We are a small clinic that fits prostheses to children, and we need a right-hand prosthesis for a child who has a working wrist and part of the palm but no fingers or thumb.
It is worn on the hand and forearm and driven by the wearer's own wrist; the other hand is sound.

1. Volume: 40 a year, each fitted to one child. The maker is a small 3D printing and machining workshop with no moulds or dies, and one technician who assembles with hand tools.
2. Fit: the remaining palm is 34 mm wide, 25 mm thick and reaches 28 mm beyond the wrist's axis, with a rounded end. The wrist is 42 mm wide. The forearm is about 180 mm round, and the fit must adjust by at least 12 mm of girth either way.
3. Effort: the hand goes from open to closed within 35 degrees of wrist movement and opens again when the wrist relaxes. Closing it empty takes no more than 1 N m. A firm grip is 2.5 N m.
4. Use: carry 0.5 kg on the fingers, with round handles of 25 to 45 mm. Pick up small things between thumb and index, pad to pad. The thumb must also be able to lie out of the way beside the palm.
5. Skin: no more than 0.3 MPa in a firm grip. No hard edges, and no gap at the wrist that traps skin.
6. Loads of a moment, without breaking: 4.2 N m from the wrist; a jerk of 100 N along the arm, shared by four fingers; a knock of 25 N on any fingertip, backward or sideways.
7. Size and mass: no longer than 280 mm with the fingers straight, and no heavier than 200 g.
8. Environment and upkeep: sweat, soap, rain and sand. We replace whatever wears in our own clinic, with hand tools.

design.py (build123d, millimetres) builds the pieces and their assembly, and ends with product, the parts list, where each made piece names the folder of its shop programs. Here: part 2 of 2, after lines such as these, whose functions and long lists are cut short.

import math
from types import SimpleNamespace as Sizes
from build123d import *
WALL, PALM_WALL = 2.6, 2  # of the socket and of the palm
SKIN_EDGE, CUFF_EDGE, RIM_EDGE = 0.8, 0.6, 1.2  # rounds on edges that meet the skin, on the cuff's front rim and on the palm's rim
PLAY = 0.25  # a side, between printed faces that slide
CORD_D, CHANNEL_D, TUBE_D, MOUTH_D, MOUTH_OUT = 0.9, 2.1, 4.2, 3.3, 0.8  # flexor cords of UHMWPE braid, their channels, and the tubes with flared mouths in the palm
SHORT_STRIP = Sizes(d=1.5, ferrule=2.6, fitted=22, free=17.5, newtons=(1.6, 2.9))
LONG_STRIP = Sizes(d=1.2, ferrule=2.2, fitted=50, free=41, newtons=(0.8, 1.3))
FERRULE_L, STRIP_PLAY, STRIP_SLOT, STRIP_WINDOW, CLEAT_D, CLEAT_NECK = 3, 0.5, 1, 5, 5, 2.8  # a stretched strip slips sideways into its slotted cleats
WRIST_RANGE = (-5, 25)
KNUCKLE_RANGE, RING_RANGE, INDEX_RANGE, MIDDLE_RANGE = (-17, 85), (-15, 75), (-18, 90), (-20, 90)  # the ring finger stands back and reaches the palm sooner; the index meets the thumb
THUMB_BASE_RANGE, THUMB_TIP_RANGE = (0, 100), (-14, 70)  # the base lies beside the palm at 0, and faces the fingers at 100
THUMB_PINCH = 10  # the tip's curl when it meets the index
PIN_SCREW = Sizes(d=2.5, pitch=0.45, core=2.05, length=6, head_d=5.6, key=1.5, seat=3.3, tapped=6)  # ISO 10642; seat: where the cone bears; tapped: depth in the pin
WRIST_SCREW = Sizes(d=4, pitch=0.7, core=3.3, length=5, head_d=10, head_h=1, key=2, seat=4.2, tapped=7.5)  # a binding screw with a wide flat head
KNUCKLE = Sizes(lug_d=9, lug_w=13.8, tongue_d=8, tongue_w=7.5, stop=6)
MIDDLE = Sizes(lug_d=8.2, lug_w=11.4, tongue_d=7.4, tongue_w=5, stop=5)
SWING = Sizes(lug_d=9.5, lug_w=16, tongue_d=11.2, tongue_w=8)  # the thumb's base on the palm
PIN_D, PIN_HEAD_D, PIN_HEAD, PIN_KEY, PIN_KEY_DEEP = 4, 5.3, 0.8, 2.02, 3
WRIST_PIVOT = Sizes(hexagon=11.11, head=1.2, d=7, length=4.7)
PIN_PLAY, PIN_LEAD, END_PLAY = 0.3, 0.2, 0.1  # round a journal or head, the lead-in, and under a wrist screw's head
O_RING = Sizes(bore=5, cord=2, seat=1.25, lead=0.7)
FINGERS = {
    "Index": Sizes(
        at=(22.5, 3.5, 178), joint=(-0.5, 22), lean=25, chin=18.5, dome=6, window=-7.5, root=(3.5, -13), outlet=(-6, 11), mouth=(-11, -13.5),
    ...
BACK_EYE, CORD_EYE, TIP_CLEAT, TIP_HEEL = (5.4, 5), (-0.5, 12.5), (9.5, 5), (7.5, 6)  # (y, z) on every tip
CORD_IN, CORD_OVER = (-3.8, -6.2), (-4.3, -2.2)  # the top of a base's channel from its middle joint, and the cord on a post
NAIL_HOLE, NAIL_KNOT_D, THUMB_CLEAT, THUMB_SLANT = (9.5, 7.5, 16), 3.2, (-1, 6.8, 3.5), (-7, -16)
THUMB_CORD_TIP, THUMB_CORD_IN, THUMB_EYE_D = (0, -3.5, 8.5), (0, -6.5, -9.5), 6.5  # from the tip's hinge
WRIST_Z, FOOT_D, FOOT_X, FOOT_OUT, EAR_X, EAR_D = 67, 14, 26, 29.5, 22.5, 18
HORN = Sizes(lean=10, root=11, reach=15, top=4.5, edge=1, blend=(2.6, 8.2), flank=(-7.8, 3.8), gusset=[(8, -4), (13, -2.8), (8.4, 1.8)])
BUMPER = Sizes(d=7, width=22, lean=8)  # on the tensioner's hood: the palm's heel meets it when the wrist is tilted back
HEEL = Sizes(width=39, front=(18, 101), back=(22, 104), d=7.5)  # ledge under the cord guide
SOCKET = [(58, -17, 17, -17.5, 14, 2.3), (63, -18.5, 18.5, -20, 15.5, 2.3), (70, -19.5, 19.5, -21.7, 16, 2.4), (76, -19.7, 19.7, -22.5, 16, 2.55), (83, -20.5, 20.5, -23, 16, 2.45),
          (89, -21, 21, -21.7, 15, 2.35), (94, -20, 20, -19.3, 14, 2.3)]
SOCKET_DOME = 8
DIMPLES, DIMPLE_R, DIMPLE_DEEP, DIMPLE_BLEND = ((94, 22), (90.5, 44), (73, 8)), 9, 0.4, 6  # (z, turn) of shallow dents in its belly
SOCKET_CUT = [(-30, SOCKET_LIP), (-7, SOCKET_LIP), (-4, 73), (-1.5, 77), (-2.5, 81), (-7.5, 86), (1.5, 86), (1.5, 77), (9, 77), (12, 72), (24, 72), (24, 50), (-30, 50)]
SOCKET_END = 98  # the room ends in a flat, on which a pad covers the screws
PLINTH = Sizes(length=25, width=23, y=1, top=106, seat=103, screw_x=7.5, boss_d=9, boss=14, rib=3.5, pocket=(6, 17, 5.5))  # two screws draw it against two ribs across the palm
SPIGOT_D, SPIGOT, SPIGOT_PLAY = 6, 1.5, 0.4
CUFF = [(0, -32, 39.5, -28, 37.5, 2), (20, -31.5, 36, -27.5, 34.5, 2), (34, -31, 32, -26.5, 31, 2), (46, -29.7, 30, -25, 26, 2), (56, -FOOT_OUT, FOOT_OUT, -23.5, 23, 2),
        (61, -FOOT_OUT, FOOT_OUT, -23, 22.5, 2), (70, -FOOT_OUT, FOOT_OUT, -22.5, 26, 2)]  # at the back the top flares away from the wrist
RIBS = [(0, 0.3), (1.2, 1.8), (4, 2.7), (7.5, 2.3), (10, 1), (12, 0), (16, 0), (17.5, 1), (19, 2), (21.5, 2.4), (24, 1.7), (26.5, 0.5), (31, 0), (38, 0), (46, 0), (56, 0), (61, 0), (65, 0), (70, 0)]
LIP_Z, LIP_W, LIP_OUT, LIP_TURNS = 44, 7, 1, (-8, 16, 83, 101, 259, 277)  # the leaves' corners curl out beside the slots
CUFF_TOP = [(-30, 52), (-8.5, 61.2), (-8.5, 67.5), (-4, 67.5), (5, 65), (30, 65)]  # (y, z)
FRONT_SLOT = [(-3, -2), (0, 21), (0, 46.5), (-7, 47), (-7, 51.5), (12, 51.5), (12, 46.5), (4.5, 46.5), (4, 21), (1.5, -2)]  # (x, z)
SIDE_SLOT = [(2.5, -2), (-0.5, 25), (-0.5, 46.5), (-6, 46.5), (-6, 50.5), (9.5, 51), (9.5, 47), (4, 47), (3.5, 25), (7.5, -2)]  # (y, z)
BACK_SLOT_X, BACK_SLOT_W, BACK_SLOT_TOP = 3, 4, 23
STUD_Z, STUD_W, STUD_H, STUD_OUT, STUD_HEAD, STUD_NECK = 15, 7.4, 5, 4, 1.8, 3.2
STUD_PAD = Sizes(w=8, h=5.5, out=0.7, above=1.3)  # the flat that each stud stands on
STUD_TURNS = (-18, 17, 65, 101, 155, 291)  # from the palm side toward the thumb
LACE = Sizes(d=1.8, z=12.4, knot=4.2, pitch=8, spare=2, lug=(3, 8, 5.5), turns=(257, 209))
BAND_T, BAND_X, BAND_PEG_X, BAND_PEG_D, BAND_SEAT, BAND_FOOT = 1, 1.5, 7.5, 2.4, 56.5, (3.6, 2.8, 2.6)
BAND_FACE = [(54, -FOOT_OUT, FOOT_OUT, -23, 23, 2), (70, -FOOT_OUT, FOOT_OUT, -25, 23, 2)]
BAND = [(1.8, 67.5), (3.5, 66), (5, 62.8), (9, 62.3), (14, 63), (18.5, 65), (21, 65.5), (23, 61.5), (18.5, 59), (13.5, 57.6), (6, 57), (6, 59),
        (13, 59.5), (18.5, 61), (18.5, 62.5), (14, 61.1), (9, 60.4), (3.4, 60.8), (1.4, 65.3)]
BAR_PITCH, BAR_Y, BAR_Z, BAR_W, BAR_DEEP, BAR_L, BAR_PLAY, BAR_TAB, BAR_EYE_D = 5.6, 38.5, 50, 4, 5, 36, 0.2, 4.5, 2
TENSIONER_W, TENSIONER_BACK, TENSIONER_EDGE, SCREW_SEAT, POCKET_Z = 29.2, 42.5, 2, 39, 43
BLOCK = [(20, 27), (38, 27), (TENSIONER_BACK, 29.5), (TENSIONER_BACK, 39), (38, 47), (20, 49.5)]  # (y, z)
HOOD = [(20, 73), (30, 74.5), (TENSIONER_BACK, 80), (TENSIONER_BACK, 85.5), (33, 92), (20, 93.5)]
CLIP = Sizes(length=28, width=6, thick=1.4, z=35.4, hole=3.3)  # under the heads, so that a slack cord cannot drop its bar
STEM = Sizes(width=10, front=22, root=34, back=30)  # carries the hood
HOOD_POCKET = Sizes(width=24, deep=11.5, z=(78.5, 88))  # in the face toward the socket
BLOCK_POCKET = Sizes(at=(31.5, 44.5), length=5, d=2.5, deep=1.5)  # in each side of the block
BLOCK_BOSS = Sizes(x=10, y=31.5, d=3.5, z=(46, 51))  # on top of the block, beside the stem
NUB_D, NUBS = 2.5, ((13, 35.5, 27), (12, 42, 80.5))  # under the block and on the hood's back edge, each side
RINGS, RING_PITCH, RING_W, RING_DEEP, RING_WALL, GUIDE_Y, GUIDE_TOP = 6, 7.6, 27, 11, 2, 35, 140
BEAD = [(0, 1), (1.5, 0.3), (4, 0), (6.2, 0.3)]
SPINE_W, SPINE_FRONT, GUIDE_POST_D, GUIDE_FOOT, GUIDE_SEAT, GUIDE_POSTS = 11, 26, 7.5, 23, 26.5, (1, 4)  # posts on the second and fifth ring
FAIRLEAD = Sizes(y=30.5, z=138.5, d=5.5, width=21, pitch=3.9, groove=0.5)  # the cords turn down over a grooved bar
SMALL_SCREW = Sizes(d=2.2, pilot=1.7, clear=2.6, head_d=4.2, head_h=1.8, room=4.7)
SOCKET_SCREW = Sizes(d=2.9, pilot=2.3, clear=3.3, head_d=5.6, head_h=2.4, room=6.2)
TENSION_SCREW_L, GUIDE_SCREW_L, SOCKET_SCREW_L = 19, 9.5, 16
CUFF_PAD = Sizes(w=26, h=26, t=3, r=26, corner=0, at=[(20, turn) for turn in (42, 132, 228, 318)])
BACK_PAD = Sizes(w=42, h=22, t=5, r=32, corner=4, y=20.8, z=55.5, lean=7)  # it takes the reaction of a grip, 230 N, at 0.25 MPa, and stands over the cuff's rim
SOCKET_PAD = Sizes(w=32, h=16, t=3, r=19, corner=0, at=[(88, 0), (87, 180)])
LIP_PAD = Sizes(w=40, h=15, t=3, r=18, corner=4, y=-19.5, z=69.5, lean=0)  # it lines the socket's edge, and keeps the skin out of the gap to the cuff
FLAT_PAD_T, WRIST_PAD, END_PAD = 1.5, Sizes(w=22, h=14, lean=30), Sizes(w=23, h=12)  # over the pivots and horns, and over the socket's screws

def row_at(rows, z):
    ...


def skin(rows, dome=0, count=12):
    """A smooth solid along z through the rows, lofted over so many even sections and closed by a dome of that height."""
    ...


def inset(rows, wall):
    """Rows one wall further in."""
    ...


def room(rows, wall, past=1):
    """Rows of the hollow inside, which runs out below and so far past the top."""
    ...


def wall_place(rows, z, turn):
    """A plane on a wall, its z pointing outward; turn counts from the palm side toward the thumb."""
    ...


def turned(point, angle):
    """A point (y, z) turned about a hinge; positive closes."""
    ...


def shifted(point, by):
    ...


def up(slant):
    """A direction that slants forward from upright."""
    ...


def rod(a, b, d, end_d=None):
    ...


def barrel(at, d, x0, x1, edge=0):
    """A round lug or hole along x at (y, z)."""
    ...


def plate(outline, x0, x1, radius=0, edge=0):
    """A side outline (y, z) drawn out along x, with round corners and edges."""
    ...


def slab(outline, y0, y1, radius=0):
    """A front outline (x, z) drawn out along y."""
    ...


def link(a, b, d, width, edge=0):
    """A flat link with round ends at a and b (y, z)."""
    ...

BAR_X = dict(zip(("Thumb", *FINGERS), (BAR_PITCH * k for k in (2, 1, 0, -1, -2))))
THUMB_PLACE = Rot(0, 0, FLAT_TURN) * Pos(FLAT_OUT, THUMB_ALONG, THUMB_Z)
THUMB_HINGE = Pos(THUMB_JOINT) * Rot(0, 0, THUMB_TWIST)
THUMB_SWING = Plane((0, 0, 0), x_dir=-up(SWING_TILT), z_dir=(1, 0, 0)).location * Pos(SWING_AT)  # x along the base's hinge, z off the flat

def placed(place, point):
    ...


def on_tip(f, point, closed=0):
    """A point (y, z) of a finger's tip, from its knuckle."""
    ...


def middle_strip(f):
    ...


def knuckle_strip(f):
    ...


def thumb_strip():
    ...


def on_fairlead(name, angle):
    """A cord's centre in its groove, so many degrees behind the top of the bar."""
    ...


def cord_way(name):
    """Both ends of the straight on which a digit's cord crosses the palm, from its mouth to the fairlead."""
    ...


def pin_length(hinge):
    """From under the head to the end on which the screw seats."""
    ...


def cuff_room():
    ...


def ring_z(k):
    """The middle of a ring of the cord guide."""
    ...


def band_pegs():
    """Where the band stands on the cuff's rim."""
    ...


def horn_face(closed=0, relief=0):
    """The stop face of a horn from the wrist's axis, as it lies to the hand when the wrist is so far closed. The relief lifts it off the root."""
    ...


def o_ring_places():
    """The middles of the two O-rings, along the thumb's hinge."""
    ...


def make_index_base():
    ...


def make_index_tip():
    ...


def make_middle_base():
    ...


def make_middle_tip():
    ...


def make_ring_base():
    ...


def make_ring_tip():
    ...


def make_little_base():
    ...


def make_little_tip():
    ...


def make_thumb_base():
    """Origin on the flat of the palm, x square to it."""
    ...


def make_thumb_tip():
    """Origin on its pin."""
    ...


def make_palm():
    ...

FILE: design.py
def make_socket():
    with BuildPart() as socket:
        add(skin(SOCKET, SOCKET_DOME, 24))
        with BuildSketch(Plane((0, PLINTH.y, PLINTH.top))):
            RectangleRounded(PLINTH.length, PLINTH.width, 4)
        extrude(amount=-13)
        with BuildSketch(Plane((0, PLINTH.y, PLINTH.top))):
            RectangleRounded(*PLINTH.pocket[:2], 2)
        extrude(amount=-PLINTH.pocket[2], mode=Mode.SUBTRACT)
        add([rod((x, 0, PLINTH.top), (x, 0, PLINTH.top + SPIGOT), SPIGOT_D, SPIGOT_D - 0.5) for x in (PLINTH.screw_x, -PLINTH.screw_x)])
        add(split(skin(room(SOCKET, WALL, -1), SOCKET_DOME - 1.2, 24), Plane.XY.offset(SOCKET_END), Keep.BOTTOM, mode=Mode.PRIVATE), mode=Mode.SUBTRACT)
        add(plate(SOCKET_CUT, -30, 30, 2), mode=Mode.SUBTRACT)
        mouth = socket.faces().filter_by(GeomType.BSPLINE, reverse=True).filter_by_position(Axis.Z, 50, 90)
        fillet(mouth.edges().filter_by(GeomType.BSPLINE), SKIN_EDGE)
        with Locations(*(wall_place(SOCKET, *at).offset(DIMPLE_R - DIMPLE_DEEP) for at in DIMPLES)):
            Sphere(DIMPLE_R, rotation=(90, 0, 90), mode=Mode.SUBTRACT)
        fillet(socket.faces().filter_by(GeomType.SPHERE).edges(), DIMPLE_BLEND)
        for x in (PLINTH.screw_x, -PLINTH.screw_x):  # the screws' heads lie deep, away from the skin
            add([rod((x, 0, 90), (x, 0, PLINTH.seat), SOCKET_SCREW.room), rod((x, 0, 90), (x, 0, PLINTH.top + 5), SOCKET_SCREW.clear)], mode=Mode.SUBTRACT)
    return socket.part


def make_cord_guide():
    full = (0, -RING_W / 2, RING_W / 2, GUIDE_Y - RING_DEEP / 2, GUIDE_Y + RING_DEEP / 2, 2.6)
    ring = skin([(z - BEAD[-1][0] / 2, *inset([full], inside)[0][1:]) for z, inside in BEAD], count=5)
    with BuildPart() as guide:
        add([Pos(0, 0, ring_z(k)) * ring for k in range(RINGS)])
        with BuildSketch(Plane((0, SPINE_FRONT, ring_z(0)))):
            RectangleRounded(SPINE_W, GUIDE_Y + RING_DEEP / 2 + 0.5 - SPINE_FRONT, 1, align=(Align.CENTER, Align.MIN))
        extrude(amount=-(RINGS - 1) * RING_PITCH)
        for k in GUIDE_POSTS:
            add(rod((0, GUIDE_FOOT, ring_z(k)), (0, GUIDE_Y, ring_z(k)), GUIDE_POST_D))
        # the bore flares at its mouth
        bore = [(GUIDE_TOP - down, *inset([full], inside)[0][1:]) for down, inside in ((RINGS * RING_PITCH, RING_WALL), (20, RING_WALL), (7, RING_WALL - 0.1), (-1, RING_WALL - 0.8))]
        add(skin(bore, count=8), mode=Mode.SUBTRACT)
        add(barrel((FAIRLEAD.y, FAIRLEAD.z), FAIRLEAD.d, -FAIRLEAD.width / 2, FAIRLEAD.width / 2, 1))
        groove = Solid.make_torus(FAIRLEAD.d / 2 - FAIRLEAD.groove + CHANNEL_D / 2, CHANNEL_D / 2, Plane.YZ, major_angle=180)
        add([Pos(on_fairlead(name, 0).X, FAIRLEAD.y, FAIRLEAD.z) * Rot(-20, 0, 0) * groove for name in BAR_X], mode=Mode.SUBTRACT)
        for k in GUIDE_POSTS:
            add([rod((0, GUIDE_SEAT, ring_z(k)), (0, 45, ring_z(k)), SMALL_SCREW.room), rod((0, 20, ring_z(k)), (0, 45, ring_z(k)), SMALL_SCREW.clear)], mode=Mode.SUBTRACT)
    return guide.part


# ---------------------------------------------------------------- cuff and tensioner
def stud():
    """An oval hook for the lace, on a neck that runs up into the rib."""
    with BuildPart() as hook:
        with BuildSketch(Plane.XY.offset(STUD_OUT - STUD_HEAD)):
            Ellipse(STUD_W / 2, STUD_H / 2)
        extrude(amount=STUD_HEAD)
        fillet(hook.edges().group_by(Axis.Z)[-1], 1.2)
        with BuildSketch(Plane.XY.offset(-1)):
            SlotCenterPoint((0, 2), (0, 4), STUD_NECK)
        extrude(amount=STUD_OUT - STUD_HEAD + 1.2)
        with BuildSketch(Plane.XY.offset(STUD_PAD.out)):
            with Locations((0, STUD_PAD.above)):
                RectangleRounded(STUD_PAD.w, STUD_PAD.h, 0.8)
        extrude(amount=-STUD_PAD.out - 0.8)
    return hook.part


def lip():
    with BuildPart() as corner:
        Box(LIP_W, LIP_W + 2, 2 * LIP_OUT, rotation=(12, 0, 0))
        fillet(corner.edges(), LIP_OUT - 0.1)
    return Pos(0, 0, -0.4) * corner.part


def lace_lug():
    """A slotted lug in the groove; a knot of the lace drops in behind it."""
    thick, high, out = LACE.lug
    with BuildPart() as lug:
        with Locations((0, 0, (out - 1) / 2)):
            Box(thick, high, out + 1)
        fillet(lug.edges().group_by(Axis.Z)[-1], 1)
        add(link((0, LACE.d / 2), (0, 2 * out), LACE.d + 0.3, 2 * thick), mode=Mode.SUBTRACT)
    return lug.part


def make_cuff():
    half, ear_out = TENSIONER_W / 2, FOOT_X - PLAY
    with BuildPart() as hollow:
        add(skin(room(cuff_room(), 0), count=24))
        for side in (1, -1):  # the wall thickens inward under each ear
            add(slab([(side * x, z) for x, z in ((EAR_X, 72), (EAR_X, 59), (27.5, 51.5), (32, 51.5), (32, 72))], -20, 20), mode=Mode.SUBTRACT)
    with BuildPart() as cuff:
        add(skin([inset([row_at(CUFF, z)], -high)[0] for z, high in RIBS], count=50))
        corner = lip()
        add([wall_place(CUFF, LIP_Z, turn) * corner for turn in LIP_TURNS])
        add(plate([*CUFF_TOP, (30, 80), (-30, 80)], -40, 40), mode=Mode.SUBTRACT)
        add(plate(BLOCK, -half, half, 2.5, TENSIONER_EDGE))
        add(hollow.part, mode=Mode.SUBTRACT)
        fillet(cuff.faces().sort_by(Axis.Z)[0].edges(), SKIN_EDGE)
        for k, edge in ((-1, SKIN_EDGE), (0, CUFF_EDGE)):  # the back rim and the front rim
            rim = cuff.faces().filter_by(GeomType.PLANE).filter_by_position(Axis.Z, CUFF_TOP[0][1], 70).sort_by(Axis.Y)[k]
            fillet(rim.edges().filter_by(Axis.X, reverse=True), edge)
        add(plate([(STEM.front, 48), (STEM.root, 46), (STEM.back, 78), (STEM.front, 78)], -STEM.width / 2, STEM.width / 2))
        add(plate(HOOD, -half, half, 3, TENSIONER_EDGE))
        heel = turned(shifted(HEEL.front, (0, -WRIST_Z)), WRIST_RANGE[0])
        bumper = Vector(0, *heel) + Vector(0, 0, WRIST_Z) - up(BUMPER.lean) * (HEEL.d + BUMPER.d) / 2
        add(barrel((bumper.Y, bumper.Z), BUMPER.d, -BUMPER.width / 2, BUMPER.width / 2, 2.5))
        for side in (1, -1):
            low, high, back = *HOOD_POCKET.z, HOOD[0][0] + HOOD_POCKET.deep
            add(plate([(15, low - 1.5), (back, low), (back, high), (15, high - 1)], side * 1.5, side * HOOD_POCKET.width / 2, 1.5), mode=Mode.SUBTRACT)
            ends = [shifted(BLOCK_POCKET.at, (way * BLOCK_POCKET.length / 2, -way * 0.5)) for way in (-1, 1)]
            add(Pos(side * half, 0, 0) * link(*ends, BLOCK_POCKET.d, 2 * BLOCK_POCKET.deep), mode=Mode.SUBTRACT)
            boss = rod(*((side * BLOCK_BOSS.x, BLOCK_BOSS.y, z) for z in BLOCK_BOSS.z), BLOCK_BOSS.d)
            add([boss.fillet(1, boss.edges().filter_by(GeomType.CIRCLE)), *(Pos(side * x, y, z) * Solid.make_sphere(NUB_D / 2) for x, y, z in NUBS)])
        hook = stud()
        add([wall_place(CUFF, STUD_Z, turn) * hook for turn in STUD_TURNS])
        add([wall_place(CUFF, LACE.z, turn) * lace_lug() for turn in LACE.turns])
        # four slots part the wall into springy leaves; after printing, their edges are filed round to SKIN_EDGE
        add(slab(FRONT_SLOT, -45, -10, 1.5), mode=Mode.SUBTRACT)
        add(plate(SIDE_SLOT, -50, 50, 1.5), mode=Mode.SUBTRACT)
        with BuildSketch(Plane.XZ.offset(-25)):
            SlotCenterPoint((BACK_SLOT_X, 0), (BACK_SLOT_X, BACK_SLOT_TOP - BACK_SLOT_W / 2), BACK_SLOT_W)
        extrude(amount=-20, mode=Mode.SUBTRACT)
        # wrist ears with their horns; the pivots' heads lie in hexagon pockets of their inner faces
        for side in (1, -1):
            x0, x1 = side * EAR_X, side * ear_out
            seat = side * (FOOT_OUT - WRIST_SCREW.head_h - WRIST_PIVOT.length)
            add(barrel((0, WRIST_Z), FOOT_D + 2 * PLAY + 0.2, x1, side * 40), mode=Mode.SUBTRACT)
            add(barrel((0, WRIST_Z), EAR_D, x0, x1, 0.5))
            crown = turned((0, HORN.reach), math.degrees(HORN.top / HORN.reach) - HORN.lean)
            add(Pos(0, 0, WRIST_Z) * plate([(0, 0), *HORN.gusset, *horn_face(), crown, HORN.flank], x0, x1, HORN.edge))
            with BuildSketch(Plane.YZ.shift_origin((0, 0, WRIST_Z)).offset(seat)):
                RegularPolygon((WRIST_PIVOT.hexagon + PIN_PLAY) / 2, 6, major_radius=False)
            extrude(amount=x0 - side - seat, mode=Mode.SUBTRACT)
            add(barrel((0, WRIST_Z), WRIST_PIVOT.d + PIN_PLAY, seat, x1 + side), mode=Mode.SUBTRACT)
        # seats of the spring band
        for x, y in band_pegs():
            add(rod((x, y, BAND_SEAT - 4.5), (x, y, BAND_SEAT), BAND_PEG_D + 2.2, BAND_PEG_D + 2.6))
            add(rod((x, y, BAND_SEAT - 5), (x, y, BAND_SEAT + 1), BAND_PEG_D + SPIGOT_PLAY), mode=Mode.SUBTRACT)
        # flat-sided ways keep the bars from turning; each screw's counterbore runs on down over the ribs for the driver
        with BuildSketch(Plane.XY.offset(POCKET_Z)):
            with Locations(*((x, BAR_Y) for x in BAR_X.values())):
                Rectangle(BAR_W + 2 * BAR_PLAY, BAR_DEEP + 2 * BAR_PLAY)
        extrude(amount=55, mode=Mode.SUBTRACT)
        with Locations((CLIP.length / 2 - half - 0.5, BAR_Y, CLIP.z + CLIP.thick / 2)):
            Box(CLIP.length + 1, CLIP.width + 2 * BAR_PLAY, CLIP.thick + 2 * BAR_PLAY, mode=Mode.SUBTRACT)
        for x in BAR_X.values():
            add([rod((x, BAR_Y, -1), (x, BAR_Y, SCREW_SEAT), SMALL_SCREW.room), rod((x, BAR_Y, 30), (x, BAR_Y, 45), SMALL_SCREW.clear)], mode=Mode.SUBTRACT)
            # a groove in the hood lets the cord lean forward with the wrist
            add(plate([(BAR_Y - 1, 82.5), (BAR_Y - 1, 96), (BAR_Y - 14, 96)], x - CHANNEL_D / 2, x + CHANNEL_D / 2), mode=Mode.SUBTRACT)
    return cuff.part


def make_spring_band():
    with BuildPart() as band:
        add(skin(BAND_FACE, count=2))
        add(skin(room(BAND_FACE, BAND_T), count=2), mode=Mode.SUBTRACT)
        add(Pos(BAND_X, 0, 0) * slab([*BAND, *((-x, z) for x, z in BAND[::-1])], -30, 0, 0.5), mode=Mode.INTERSECT)
        for x, y in band_pegs():  # a flat foot on each peg
            with BuildSketch(Plane.XY.offset(BAND_SEAT)):
                with Locations(Pos(x, y) * Rot(0, 0, math.degrees(math.atan2(x, 38)))):
                    RectangleRounded(*BAND_FOOT[:2], 0.6)
            extrude(amount=BAND_FOOT[2])
            add(rod((x, y, BAND_SEAT - 4), (x, y, BAND_SEAT), BAND_PEG_D))
    return band.part


def make_tensioner_bar():
    with BuildPart() as bar:
        with BuildSketch():
            Rectangle(BAR_W, BAR_DEEP)
        extrude(amount=BAR_L)
        # the top is a flat tab with an eye for the cord
        with Locations((BAR_W / 2, 0, BAR_L), (-BAR_W / 2, 0, BAR_L)):
            Box(2, BAR_DEEP, 2 * BAR_TAB, mode=Mode.SUBTRACT)
        add(barrel((0, BAR_L - BAR_TAB / 2), BAR_EYE_D, -2, 2), mode=Mode.SUBTRACT)
        chamfer(bar.faces().sort_by(Axis.Z)[0].edges(), 0.4)
        add(rod((0, 0, 0), (0, 0, TENSION_SCREW_L + SCREW_SEAT - POCKET_Z + 1), SMALL_SCREW.pilot), mode=Mode.SUBTRACT)
    return bar.part


def make_tensioner_clip():
    """A strip whose holes pass the driver but not the screws' heads; it is pushed home from -x."""
    with BuildPart() as clip:
        with BuildSketch():
            with Locations(((CLIP.length - TENSIONER_W) / 2, 0)):
                RectangleRounded(CLIP.length, CLIP.width, 1)
            with GridLocations(BAR_PITCH, 0, len(BAR_X), 1):
                Circle(CLIP.hole / 2, mode=Mode.SUBTRACT)
        extrude(amount=CLIP.thick)
    return clip.part


def pad(sizes):
    """Origin in the middle of its glued face, z pointing into the wall."""
    spread = math.degrees(sizes.w / (sizes.r - sizes.t / 2))
    with BuildPart() as foam:
        with BuildSketch(Plane.XZ):
            with BuildLine():
                outer, inner = (CenterArc((0, -sizes.r), r, 90 - spread / 2, spread) for r in (sizes.r, sizes.r - sizes.t))
                Line(outer @ 0, inner @ 0)
                Line(outer @ 1, inner @ 1)
            make_face()
        extrude(amount=sizes.h / 2, both=True)
        if sizes.corner:
            fillet(foam.edges().filter_by(GeomType.LINE).sort_by(SortBy.LENGTH)[:4], sizes.corner)
    return foam.part


def make_cuff_pad():
    return pad(CUFF_PAD)


def make_back_pad():
    return pad(BACK_PAD)


def make_socket_pad():
    return pad(SOCKET_PAD)


def make_lip_pad():
    return pad(LIP_PAD)


def make_wrist_pad():
    with BuildPart() as foam:
        with BuildSketch():
            SlotOverall(WRIST_PAD.w, WRIST_PAD.h)
        extrude(amount=FLAT_PAD_T)
    return foam.part


def make_end_pad():
    with BuildPart() as foam:
        with BuildSketch():
            SlotOverall(END_PAD.w, END_PAD.h)
        extrude(amount=FLAT_PAD_T)
    return foam.part


# ---------------------------------------------------------------- pins and pivots; z = 0 under the head
def pin_profile(d, length, head_d, head):
    """(radius, z) from the tip to the back of the head."""
    return [(d / 2 - PIN_LEAD, length), (d / 2, length - PIN_LEAD), (d / 2, 0), (head_d / 2, 0), (head_d / 2, PIN_LEAD - head), (head_d / 2 - PIN_LEAD, -head)]


def hinge_profile(hinge):
    return pin_profile(PIN_D, pin_length(hinge), PIN_HEAD_D, PIN_HEAD)


def pivot_profile():
    return pin_profile(WRIST_PIVOT.d, WRIST_PIVOT.length, round(WRIST_PIVOT.hexagon / math.cos(math.radians(30)) - 0.2, 1), WRIST_PIVOT.head)

def turned_pin(profile, sizes):
    """Turned to its profile, then countersunk, drilled through and tapped from the tip."""
    tip, back = profile[0][1], profile[-1][1]
    bore = [(sizes.seat / 2, tip), (sizes.d / 2, tip - (sizes.seat - sizes.d) / 2), (sizes.d / 2, tip - sizes.tapped), (sizes.core / 2, tip - sizes.tapped), (sizes.core / 2, back - sizes.tapped)]
    with BuildPart() as part:
        with BuildSketch(Plane.XZ):
            Polygon((0, tip), *profile, (0, back), align=None)
            Polygon((0, tip), *bore, (0, bore[-1][1]), align=None, mode=Mode.SUBTRACT)
        revolve(axis=Axis.Z)
    return part.part


def hinge_pin(hinge):
    with BuildPart() as pin:
        add(turned_pin(hinge_profile(hinge), PIN_SCREW))
        with BuildSketch(Plane.XY.offset(-PIN_HEAD)):
            RegularPolygon(PIN_KEY / 2, 6, major_radius=False)
        extrude(amount=PIN_KEY_DEEP, mode=Mode.SUBTRACT)
    return pin.part


def make_knuckle_pin():
    return hinge_pin(KNUCKLE)


def make_middle_pin():
    return hinge_pin(MIDDLE)


def make_thumb_pivot():
    return hinge_pin(SWING)


def make_wrist_pivot():
    with BuildPart() as pivot:
        add(turned_pin(pivot_profile(), WRIST_SCREW))
        with BuildSketch():
            RegularPolygon(WRIST_PIVOT.hexagon / 2, 6, major_radius=False)
        extrude(amount=WRIST_PIVOT.length, both=True, mode=Mode.INTERSECT)
    return pivot.part


# ---------------------------------------------------------------- bought
def back_strip(strip):
    """Elastic cord with a ferrule crimped on each end."""
    with BuildPart() as cord:
        with BuildSketch():
            Circle(strip.d / 2)
        extrude(amount=strip.fitted)
        with BuildSketch(Plane.XY.offset(-FERRULE_L), Plane.XY.offset(strip.fitted)):
            Circle(strip.ferrule / 2)
        extrude(amount=FERRULE_L)
    return cord.part


def cuff_lace():
    """As it lies round the cuff, from the knot behind its first lug to the last knot of its tail."""
    _, x0, x1, y0, y1, _ = inset([row_at(CUFF, LACE.z)], -LACE.d / 2)[0]
    centre, half, behind = Vector((x0 + x1) / 2, (y0 + y1) / 2, LACE.z), ((x1 - x0) / 2, (y1 - y0) / 2), (LACE.lug[0] + LACE.knot) / 2
    anchor, catch = (wall_place(CUFF, LACE.z, turn) for turn in LACE.turns)
    start = anchor.from_local_coords((-behind, 0, LACE.d / 2)) - centre
    first = math.degrees(math.atan2(start.Y / half[1], start.X / half[0])) % 360
    ring = Edge.make_ellipse(*half, Plane(centre), first, first + 359)
    held = ring.param_at_point(ring.closest_points(catch.origin)[0]) * ring.length + behind
    spots = [along / ring.length for along in (0, *(held + k * LACE.pitch for k in range(-LACE.spare, LACE.spare + 1)))]
    path = Wire([ring.trim(spots[-1] * k / 5, spots[-1] * (k + 1) / 5) for k in range(5)])
    with BuildPart() as lace:
        with BuildSketch(Plane(path @ 0, z_dir=path % 0)):
            Circle(LACE.d / 2)
        sweep(path=path)
        with Locations(*(Plane(ring @ spot, x_dir=(ring % spot).cross(Vector(0, 0, 1)), z_dir=(0, 0, 1)) for spot in spots)), Locations(((LACE.knot - LACE.d) / 2 + 0.2, 0)):
            Sphere(LACE.knot / 2)
    return lace.part


def screw(sizes, length):
    """Pan head with a cross recess; the shank points to -z."""
    with BuildPart() as part:
        with BuildSketch(Plane.XZ):
            Polygon((0, -length), (0.2, -length), (sizes.d / 2, 0.8 * sizes.d - length), (sizes.d / 2, 0), (sizes.head_d / 2, 0), (sizes.head_d / 2, sizes.head_h), (0, sizes.head_h), align=None)
        revolve(axis=Axis.Z)
        fillet(part.edges().filter_by(GeomType.CIRCLE).sort_by(Axis.Z)[-1], sizes.head_h / 2)
        with BuildSketch(Plane.XY.offset(sizes.head_h)):
            Rectangle(sizes.d, 0.5)
            Rectangle(0.5, sizes.d)
        extrude(amount=-sizes.head_h / 2, mode=Mode.SUBTRACT)
    return part.part


def countersunk_screw(sizes):
    """Origin on the head's face; the shank points to -z."""
    with BuildPart() as part:
        with BuildSketch(Plane.XZ):
            Polygon((0, -sizes.length), (sizes.d / 2, -sizes.length), (sizes.d / 2, (sizes.d - sizes.head_d) / 2), (sizes.head_d / 2, 0), (0, 0), align=None)
        revolve(axis=Axis.Z)
        with BuildSketch():
            RegularPolygon(sizes.key / 2, 6, major_radius=False)
        extrude(amount=-0.7 * sizes.key, mode=Mode.SUBTRACT)
    return part.part


def binding_screw(sizes):
    """Origin under the flat head; the shank points to -z."""
    with BuildPart() as part:
        with BuildSketch(Plane.XZ):
            Polygon((0, -sizes.length), (sizes.d / 2, -sizes.length), (sizes.d / 2, 0), (sizes.head_d / 2, 0), (sizes.head_d / 2, sizes.head_h), (0, sizes.head_h), align=None)
        revolve(axis=Axis.Z)
        fillet(part.edges().filter_by(GeomType.CIRCLE).sort_by(Axis.Z)[-1], sizes.head_h / 2)
        with BuildSketch(Plane.XY.offset(sizes.head_h)):
            RegularPolygon(sizes.key / 2, 6, major_radius=False)
        extrude(amount=-0.8 * sizes.key, mode=Mode.SUBTRACT)
    return part.part


def o_ring():
    with BuildPart() as part:
        Torus((O_RING.bore + O_RING.cord) / 2, O_RING.cord / 2)
    return part.part


if __name__ == "__main__":
    index, middle, ring, little = FINGERS.values()
    thumb_swing, thumb_hinge = THUMB_PLACE * THUMB_SWING, THUMB_PLACE * THUMB_HINGE

    def joint_place(f):
        return Pos(f.at) * Pos(0, *f.joint)

    def across(place, way, along):
        """On a hinge's axis, so far toward its screw."""
        return place * Rot(0, way * 90, 0) * Pos(0, 0, along)

    def lying(low, high):
        return Plane(low, z_dir=high - low).location

    knuckles = [(Pos(f.at), f.screw, KNUCKLE) for f in FINGERS.values()]
    middles = [(place, 1, MIDDLE) for place in (*map(joint_place, FINGERS.values()), thumb_hinge)]
    long_ends = [knuckle_strip(f) for f in FINGERS.values()]
    short_ends = [*([Vector(f.at) + end for end in middle_strip(f)] for f in FINGERS.values()), [placed(thumb_hinge, end) for end in thumb_strip()]]
    cuff_pads, socket_pads = [wall_place(cuff_room(), *at) for at in CUFF_PAD.at], [wall_place(inset(SOCKET, WALL), *at) for at in SOCKET_PAD.at]
    back_pad_place, lip_pad_place = (Plane((0, p.y, p.z), x_dir=(1, 0, 0), z_dir=up(p.lean - math.copysign(90, p.y))) for p in (BACK_PAD, LIP_PAD))
    wrist, wrist_seat = Pos(0, 0, WRIST_Z), FOOT_OUT - WRIST_SCREW.head_h
    over_horn = wrist * Rot(-WRIST_PAD.lean, 0, 0) * Pos(0, 0, (WRIST_PAD.w - WRIST_PAD.h) / 2)

    knuckle_pin, middle_pin, wrist_pivot, bar = make_knuckle_pin(), make_middle_pin(), make_wrist_pivot(), make_tensioner_bar()
    short_strip, long_strip, cuff_pad, socket_pad, wrist_pad = back_strip(SHORT_STRIP), back_strip(LONG_STRIP), make_cuff_pad(), make_socket_pad(), make_wrist_pad()
    tension_screw, guide_screw, socket_screw = screw(SMALL_SCREW, TENSION_SCREW_L), screw(SMALL_SCREW, GUIDE_SCREW_L), screw(SOCKET_SCREW, SOCKET_SCREW_L)
    pin_screw, wrist_screw, thumb_ring = countersunk_screw(PIN_SCREW), binding_screw(WRIST_SCREW), o_ring()

    assembly = Compound(children=[
        make_cuff(),  # Cuff-1
        make_spring_band(),  # Spring band-1
        *[place * cuff_pad for place in cuff_pads],  # Cuff pad
        back_pad_place * make_back_pad(),  # Back pad-1
        cuff_lace(),  # Cuff lace-1
        *[Pos(x, BAR_Y, BAR_Z) * bar for x in BAR_X.values()],  # Tensioner bar
        *[Pos(x, BAR_Y, SCREW_SEAT) * Rot(180, 0, 0) * tension_screw for x in BAR_X.values()],  # Tension screw
        Pos(0, BAR_Y, CLIP.z) * make_tensioner_clip(),  # Tensioner clip-1
        *[across(wrist * Rot(30, 0, 0), side, wrist_seat - WRIST_PIVOT.length) * wrist_pivot for side in (1, -1)],  # Wrist pivot
        *[across(wrist, side, wrist_seat) * wrist_screw for side in (1, -1)],  # Wrist screw
        *[across(over_horn, side, EAR_X - FLAT_PAD_T) * wrist_pad for side in (1, -1)],  # Wrist pad
        make_palm(),  # Palm-1
        make_socket(),  # Socket-1
        *[place * socket_pad for place in socket_pads],  # Socket pad
        lip_pad_place * make_lip_pad(),  # Lip pad-1
        Pos(0, 0, SOCKET_END - FLAT_PAD_T) * make_end_pad(),  # End pad-1
        *[Pos(x, 0, PLINTH.seat) * Rot(180, 0, 0) * socket_screw for x in (PLINTH.screw_x, -PLINTH.screw_x)],  # Socket screw
        make_cord_guide(),  # Cord guide-1
        *[Pos(0, GUIDE_SEAT, ring_z(k)) * Rot(-90, 0, 0) * guide_screw for k in GUIDE_POSTS],  # Guide screw
        Pos(index.at) * make_index_base(),  # Index base-1
        joint_place(index) * Rot(index.lean, 0, 0) * make_index_tip(),  # Index tip-1
        Pos(middle.at) * make_middle_base(),  # Middle base-1
        joint_place(middle) * Rot(middle.lean, 0, 0) * make_middle_tip(),  # Middle tip-1
        Pos(ring.at) * make_ring_base(),  # Ring base-1
        joint_place(ring) * Rot(ring.lean, 0, 0) * make_ring_tip(),  # Ring tip-1
        Pos(little.at) * make_little_base(),  # Little base-1
        joint_place(little) * Rot(little.lean, 0, 0) * make_little_tip(),  # Little tip-1
        THUMB_PLACE * make_thumb_base(),  # Thumb base-1
        thumb_hinge * make_thumb_tip(),  # Thumb tip-1
        across(thumb_swing, 1, PIN_HEAD - SWING.lug_w / 2) * make_thumb_pivot(),  # Thumb pivot-1
        *[across(thumb_swing, 1, along) * thumb_ring for along in o_ring_places()],  # Thumb O-ring
        *[across(place, way, PIN_HEAD - hinge.lug_w / 2) * knuckle_pin for place, way, hinge in knuckles],  # Knuckle pin
        *[across(place, way, PIN_HEAD - hinge.lug_w / 2) * middle_pin for place, way, hinge in middles],  # Middle pin
        *[across(place, way, hinge.lug_w / 2) * pin_screw for place, way, hinge in (*knuckles, *middles, (thumb_swing, 1, SWING))],  # Pin screw
        *[lying(*ends) * long_strip for ends in long_ends],  # Long back strip
        *[lying(*ends) * short_strip for ends in short_ends],  # Short back strip
    ])

    # ------------------------------------------------------------ the product
    X, Z = Vector(1, 0, 0), Vector(0, 0, 1)
    swing_axis, thumb_tip_axis = (placed(place, X) - place.position for place in (thumb_swing, thumb_hinge))
    off_flat = placed(THUMB_PLACE, X) - THUMB_PLACE.position

    def copies(piece, count):
        return [f"{piece}-{k + 1}" for k in range(count)]

    def straight(body, a, b):
        """Both ends of a straight run of cord."""
        return [[body, p, (b - a).normalized()] for p in (a, b)]

    def to_tensioner(name):
        """Through its tube in the palm, over the fairlead and down the cord guide to the bar's eye."""
        x = BAR_X[name]
        return [*straight("hand", *cord_way(name)), ["hand", on_fairlead(name, 80), up(-170)],
                ["hand", Vector(0.8 * x, GUIDE_Y + 1, ring_z(RINGS - 1) - 3), -Z], ["cuff", Vector(x, BAR_Y, BAR_Z + BAR_L - BAR_TAB / 2), -Z]]

    def finger_cord(name, f):
        at, guide = Vector(f.at), Vector(0, *shifted(f.joint, CORD_IN))
        falling = (guide - on_tip(f, CORD_EYE)).normalized()
        post = [["hand", at + Vector(0, *CORD_OVER), (Vector(0, *f.mouth) - Vector(0, *f.outlet)).normalized()]] if f.mouth[0] > CORD_OVER[0] else []
        return [[f"{name} tip", at + on_tip(f, CORD_EYE) + falling, falling], *straight(f"{name} base", at + guide, at + Vector(0, *f.outlet)), *post, *to_tensioner(name)]

    nail_way, thumb_eye = (Vector(NAIL_HOLE) - Vector(THUMB_CORD_TIP)).normalized(), placed(thumb_hinge, THUMB_CORD_IN)
    thumb_cord = [*straight("Thumb tip", placed(thumb_hinge, Vector(NAIL_HOLE) - nail_way * 3), placed(thumb_hinge, THUMB_CORD_TIP)),
                  ["Thumb base", thumb_eye, (cord_way("Thumb")[0] - placed(thumb_hinge, THUMB_CORD_TIP)).normalized()], *to_tensioner("Thumb")]

    def pulled(joint, shut):
        return {"follows": joint, "drive": "wrist", "ratio": shut / WRIST_RANGE[1], "cable": True}

    def printed(name):
        return {"folder": name.lower().replace(" ", "_"), "material": "PA12", "finish": f"{IVORY} plastic"}

    def put(copy, way, travel):
        return {"put": copy if isinstance(copy, list) else [copy], "from": way, "travel": travel}

    def pinned(pin, pin_screw, way):
        """A second key holds the pin while its screw is tightened to 0.3 N m."""
        return [put(pin, -way, 18 if pin == "Thumb pivot-1" else 13), put(f"Pin screw-{pin_screw}", way, 8)]

    def tied(copy):
        return {"put": [copy], "in_place": "tied"}

    def finger_steps(k, name):
        f = FINGERS[name]
        return [{"group": name, "steps": [{"put": [f"{name} base-1"]}, put(f"{name} tip-1", up(f.lean), 20), *pinned(f"Middle pin-{k}", k + 4, X), tied(f"Short back strip-{k}")]},
                put(f"@{name}", up(20), 30), *pinned(f"Knuckle pin-{k}", k, X * f.screw), tied(f"Long back strip-{k}")]

    IVORY = "#f1efdf"
    digits = [*FINGERS, "Thumb"]
    fingers = list(enumerate(FINGERS, 1))
    product = {
        "name": "Wrist-driven hand prosthesis for a child, right",
        "yearly": 40,  # each is fitted to one wearer
        "pieces": {
            **{name: printed(name) for name in ("Cuff", "Palm", "Socket", "Cord guide", "Tensioner bar", "Tensioner clip", *(f"{d} base" for d in digits))},
            **{f"{d} tip": {**printed(f"{d} tip"), "finish": f"{IVORY} rubber"} for d in digits},  # dipped in rubber for grip
            "Spring band": {**printed("Spring band"), "flexible": True},
            **{name: {**printed(name), "material": "aluminium 6061-T6", "finish": "clear anodised aluminium"} for name in ("Knuckle pin", "Middle pin", "Wrist pivot", "Thumb pivot")},
            **{name: {**printed(name), "material": "foam", "finish": f"{IVORY} foam"} for name in ("Cuff pad", "Back pad", "Socket pad", "Lip pad", "Wrist pad", "End pad")},
            **{name: {"bought": f"braided elastic cord {strip.d} mm with crimped ferrules, {strip.free} mm free, {strip.newtons[0]} N at 25% and {strip.newtons[1]} N at 70% stretch",
                      "material": "rubber", "finish": f"{IVORY} fabric", "grams": 0.1} for name, strip in (("Short back strip", SHORT_STRIP), ("Long back strip", LONG_STRIP))},
            "Cuff lace": {"bought": f"low-stretch braided polyester cord {LACE.d} mm, 900 N", "material": "fabric", "finish": f"{IVORY} fabric", "grams": 0.7},
            **{name: {"bought": f"TAPPING {sizes.d}x{length}", "finish": "stainless steel"} for name, sizes, length in (
                ("Tension screw", SMALL_SCREW, TENSION_SCREW_L), ("Guide screw", SMALL_SCREW, GUIDE_SCREW_L), ("Socket screw", SOCKET_SCREW, SOCKET_SCREW_L))},
            "Pin screw": {"bought": f"ISO10642 M{PIN_SCREW.d}x{PIN_SCREW.length} A2, with nylon locking patch", "finish": f"{IVORY} paint"},
            "Wrist screw": {"bought": f"binding screw M{WRIST_SCREW.d} x {WRIST_SCREW.length} A2, flat head {WRIST_SCREW.head_d} x {WRIST_SCREW.head_h}, hexagon socket {WRIST_SCREW.key}, with nylon locking patch",
                            "material": "stainless steel 304", "finish": f"{IVORY} paint", "grams": 1,
                            "threads": [{"male": True, "d": WRIST_SCREW.d, "pitch": WRIST_SCREW.pitch, "from": [0, 0, 0], "to": [0, 0, -WRIST_SCREW.length]}]},
            "Thumb O-ring": {"bought": f"ORING {O_RING.bore}x{O_RING.cord}", "material": "rubber EPDM", "finish": f"{IVORY} rubber"},  # 70 Shore A, fitted dry
        },
        "bodies": {
            "cuff": ["Cuff-1", "Spring band-1", "Tensioner clip-1", "Cuff lace-1", "Back pad-1", *copies("Cuff pad", 4), *copies("Tensioner bar", 5), *copies("Tension screw", 5),
                     *copies("Wrist pivot", 2), *copies("Wrist screw", 2), *copies("Wrist pad", 2)],
            "hand": ["Palm-1", "Socket-1", "Cord guide-1", "End pad-1", "Lip pad-1", *copies("Socket pad", 2), *copies("Socket screw", 2), *copies("Thumb O-ring", 2),
                     *copies("Guide screw", 2), *copies("Long back strip", 4)],
            **{f"{name} base": [f"{name} base-1", f"Knuckle pin-{k}", f"Pin screw-{k}", f"Middle pin-{k}", f"Pin screw-{k + 4}", f"Short back strip-{k}"] for k, name in fingers},
            **{f"{name} tip": [f"{name} tip-1"] for name in FINGERS},
            "Thumb base": ["Thumb base-1", "Thumb pivot-1", "Pin screw-10", "Short back strip-5"],
            "Thumb tip": ["Thumb tip-1", "Middle pin-5", "Pin screw-9"],
        },
        "joins": [
            ["Spring band-1", "Cuff-1", "glue"], ["Tensioner clip-1", "Cuff-1", "glue"], ["Cuff lace-1", "Cuff-1", "tie"],
            *[[copy, "Cuff-1", "glue"] for copy in (*copies("Cuff pad", 4), *copies("Wrist pad", 2), "Back pad-1")],
            *[[copy, "Socket-1", "glue"] for copy in (*copies("Socket pad", 2), "End pad-1", "Lip pad-1")],
        ],
        "joints": [
            {"name": "wrist", "type": "hinge", "on": "cuff", "moves": "hand", "at": [0, 0, WRIST_Z], "axis": X, "range": WRIST_RANGE, "holds_by": "hand"},
            *[{"name": f"{name} knuckle", "type": "hinge", "on": "hand", "moves": f"{name} base", "at": f.at, "axis": X, "range": f.knuckle} for name, f in FINGERS.items()],
            *[{"name": f"{name} middle joint", "type": "hinge", "on": f"{name} base", "moves": f"{name} tip", "at": joint_place(f).position, "axis": X, "range": MIDDLE_RANGE}
              for name, f in FINGERS.items()],
            {"name": "Thumb base joint", "type": "hinge", "on": "hand", "moves": "Thumb base", "at": thumb_swing.position, "axis": swing_axis, "range": THUMB_BASE_RANGE,
             "holds_by": ["Thumb O-ring-1", "Thumb base-1"]},
            {"name": "Thumb tip joint", "type": "hinge", "on": "Thumb base", "moves": "Thumb tip", "at": thumb_hinge.position, "axis": thumb_tip_axis, "range": THUMB_TIP_RANGE},
        ],
        # Backward the palm's heel meets the bumper. Forward the side bars meet the horns as the fist shuts, and spare the knuckles' shoulders.
        # With all cords slack, 4.2 N m is 165 N on each horn: 20 MPa on its face and 36 MPa at its root.
        "stops": [
            *[{"joint": "wrist", "at": end, "between": ["Palm-1", "Cuff-1"]} for end in WRIST_RANGE],
            *[{"joint": f"{name} knuckle", "at": end, "between": [f"{name} base-1", "Palm-1"]} for name, f in FINGERS.items() for end in f.knuckle],
            *[{"joint": f"{name} middle joint", "at": end, "between": [f"{name} tip-1", f"{name} base-1"]} for name in FINGERS for end in MIDDLE_RANGE],
            *[{"joint": "Thumb base joint", "at": end, "between": ["Thumb base-1", "Palm-1"]} for end in THUMB_BASE_RANGE],
            *[{"joint": "Thumb tip joint", "at": end, "between": ["Thumb tip-1", "Thumb base-1"]} for end in THUMB_TIP_RANGE],
        ],
        # The wearer's wrist is the only drive. On an arm of 41 mm its range draws 21.6 mm of each cord, and every finger takes up just that, knuckle plus middle joint:
        # index 19.8 + 1.9 to the pinch, middle 11 + 10.7, ring 11.3 + 10.4 and little 10.2 + 11.3 to the fist. They are tied taut with the wrist back and the fingers straight.
        # The thumb takes up 2 mm, parked or opposed, and is tied 19.5 mm slack: its tip waits on its back stop for a wide thing, and comes up only to meet the index.
        # One more turn on the screws of index and thumb makes them press on a thin thing. Each cord turns through 100 to 200 degrees, so that 55 to 70% of its pull arrives.
        # Closing the empty hand takes 0.8 N m. A firm grip is 2.5 N m: 60 N in the cords and 0.2 MPa on the socket's pad. It pinches with 3 N, and holds a handle of 22 to 50 mm.
        "drives": [],
        "couples": [
            *[pulled(f"{name} {joint}", shut) for name, f in FINGERS.items() for joint, shut in (("knuckle", f.knuckle[1]), ("middle joint", f.fist))],
            pulled("Thumb tip joint", THUMB_PINCH),
        ],
        "springs": [
            *[{"copy": f"Long back strip-{k}", "from": ["hand", low], "to": [f"{name} base", high]} for (k, name), (low, high) in zip(fingers, long_ends)],
            *[{"copy": f"Short back strip-{k}", "from": [f"{name} base", low], "to": [f"{name} tip", high]} for (k, name), (low, high) in zip(enumerate(digits, 1), short_ends)],
        ],
        "bends": [["Spring band-1", "Socket-1"]],
        # The hand is body-powered: it has no supply, motor, sensor or board. The five flexor cords are threaded last and knotted at both ends
        "cables": [{"d": CORD_D, "finish": f"{IVORY} fabric", "through": cord} for cord in (*(finger_cord(name, f) for name, f in FINGERS.items()), thumb_cord)],
        "order": [
            {"group": "hand", "steps": [
                {"put": ["Palm-1"]},
                *[step for k in (4, 3, 1, 2) for step in finger_steps(*fingers[k - 1])],
                {"group": "thumb", "steps": [{"put": ["Thumb base-1"]}, put("Thumb tip-1", Z, 20), *pinned("Middle pin-5", 9, thumb_tip_axis), tied("Short back strip-5")]},
                put("Thumb O-ring-1", swing_axis, 5), put("Thumb O-ring-2", -swing_axis, 5), put("@thumb", off_flat, 25), *pinned("Thumb pivot-1", 10, swing_axis),
                put("Cord guide-1", [0, 1, 0], 15), put(copies("Guide screw", 2), [0, 1, 0], 30),
                {"put": ["Socket-1"], "path": [-Z * 7.5, [0, -50, 0]]}, put(copies("Socket screw", 2), -Z, 60), put("End pad-1", -Z, 50),
                *[{"put": [copy], "path": [place.z_dir * -8, -Z * 45]} for copy, place in zip((*copies("Socket pad", 2), "Lip pad-1"), (*socket_pads, lip_pad_place))]]},
            {"put": ["Cuff-1"]},
            put("Spring band-1", Z, 15), {"put": ["Back pad-1"], "path": [back_pad_place.z_dir * -8, Z * 45]},
            put(copies("Tensioner bar", 5), Z, 50), put(copies("Tension screw", 5), -Z, 65), put("Tensioner clip-1", -X, 35),
            put("@hand", Z, 30),
            # each wrist pivot is set into its pocket by a finger, and its screw is tightened from outside to 0.8 N m
            *[step for k, side in ((1, 1), (2, -1)) for step in (
                {"put": [f"Wrist pivot-{k}"], "path": [-X * side * 16, -Z * 80]}, put(f"Wrist screw-{k}", X * side, 10), {"put": [f"Wrist pad-{k}"], "path": [-X * side * 16, -Z * 90]})],
            *[{"put": [copy], "path": [place.z_dir * -8, -Z * 45]} for copy, place in zip(copies("Cuff pad", 4), cuff_pads)],
            tied("Cuff lace-1"),
        ],
        "show": [{"move": {"wrist": WRIST_RANGE[0]}, "seconds": 0.5}, {"move": {"Thumb base joint": THUMB_BASE_RANGE[1]}, "seconds": 1}, {"move": {"wrist": WRIST_RANGE[1]}, "seconds": 1.6},
                 {"move": {"wrist": WRIST_RANGE[0]}, "seconds": 1}, {"move": {"Thumb base joint": THUMB_BASE_RANGE[0]}, "seconds": 0.7}, {"move": {"wrist": WRIST_RANGE[1]}, "seconds": 0.9},
                 {"move": {"wrist": 0}, "seconds": 0.7}],
        "stands": False, "mounted": ["Cuff-1"],  # it is worn on the forearm
        "tools": [{"on": "Middle base-1", "at": [0, -40, 165], "payload_kg": 0.5}],
        "carries": [{"on": [f"{name} tip-1" for name in FINGERS], "newtons": 5, "way": [0, 1, 0]}],
        "spec": {
            "grams": 150,
            "size": [None, None, 242],
            "work": [{"drive": "wrist", "by": "hand", "out": "Middle knuckle", "travel": 90, "newtons": 150}],
            # Loads of a moment, not a grip: the wrist's hardest push, 4.2 N m, on tensioner and socket; a jerk of 100 N on the hand, which is 25 N a finger;
            # and knocks on a fingertip, backward and sideways
            "loads": [{"on": "Tensioner bar-3", "newtons": 50, "way": [0, -0.5, 0.87]}, {"on": "Socket-1", "newtons": 190, "way": [0, -1, 0], "at": [0, -20, 89]},
                      {"on": "Palm-1", "newtons": 100, "way": [0, 0, 1]}, {"on": "Little tip-1", "newtons": 25, "way": [0, 0, 1]},
                      {"on": "Middle tip-1", "newtons": 25, "way": [0, 1, 0]}, {"on": "Index tip-1", "newtons": 25, "way": [1, 0, 0]}],
        },
    }
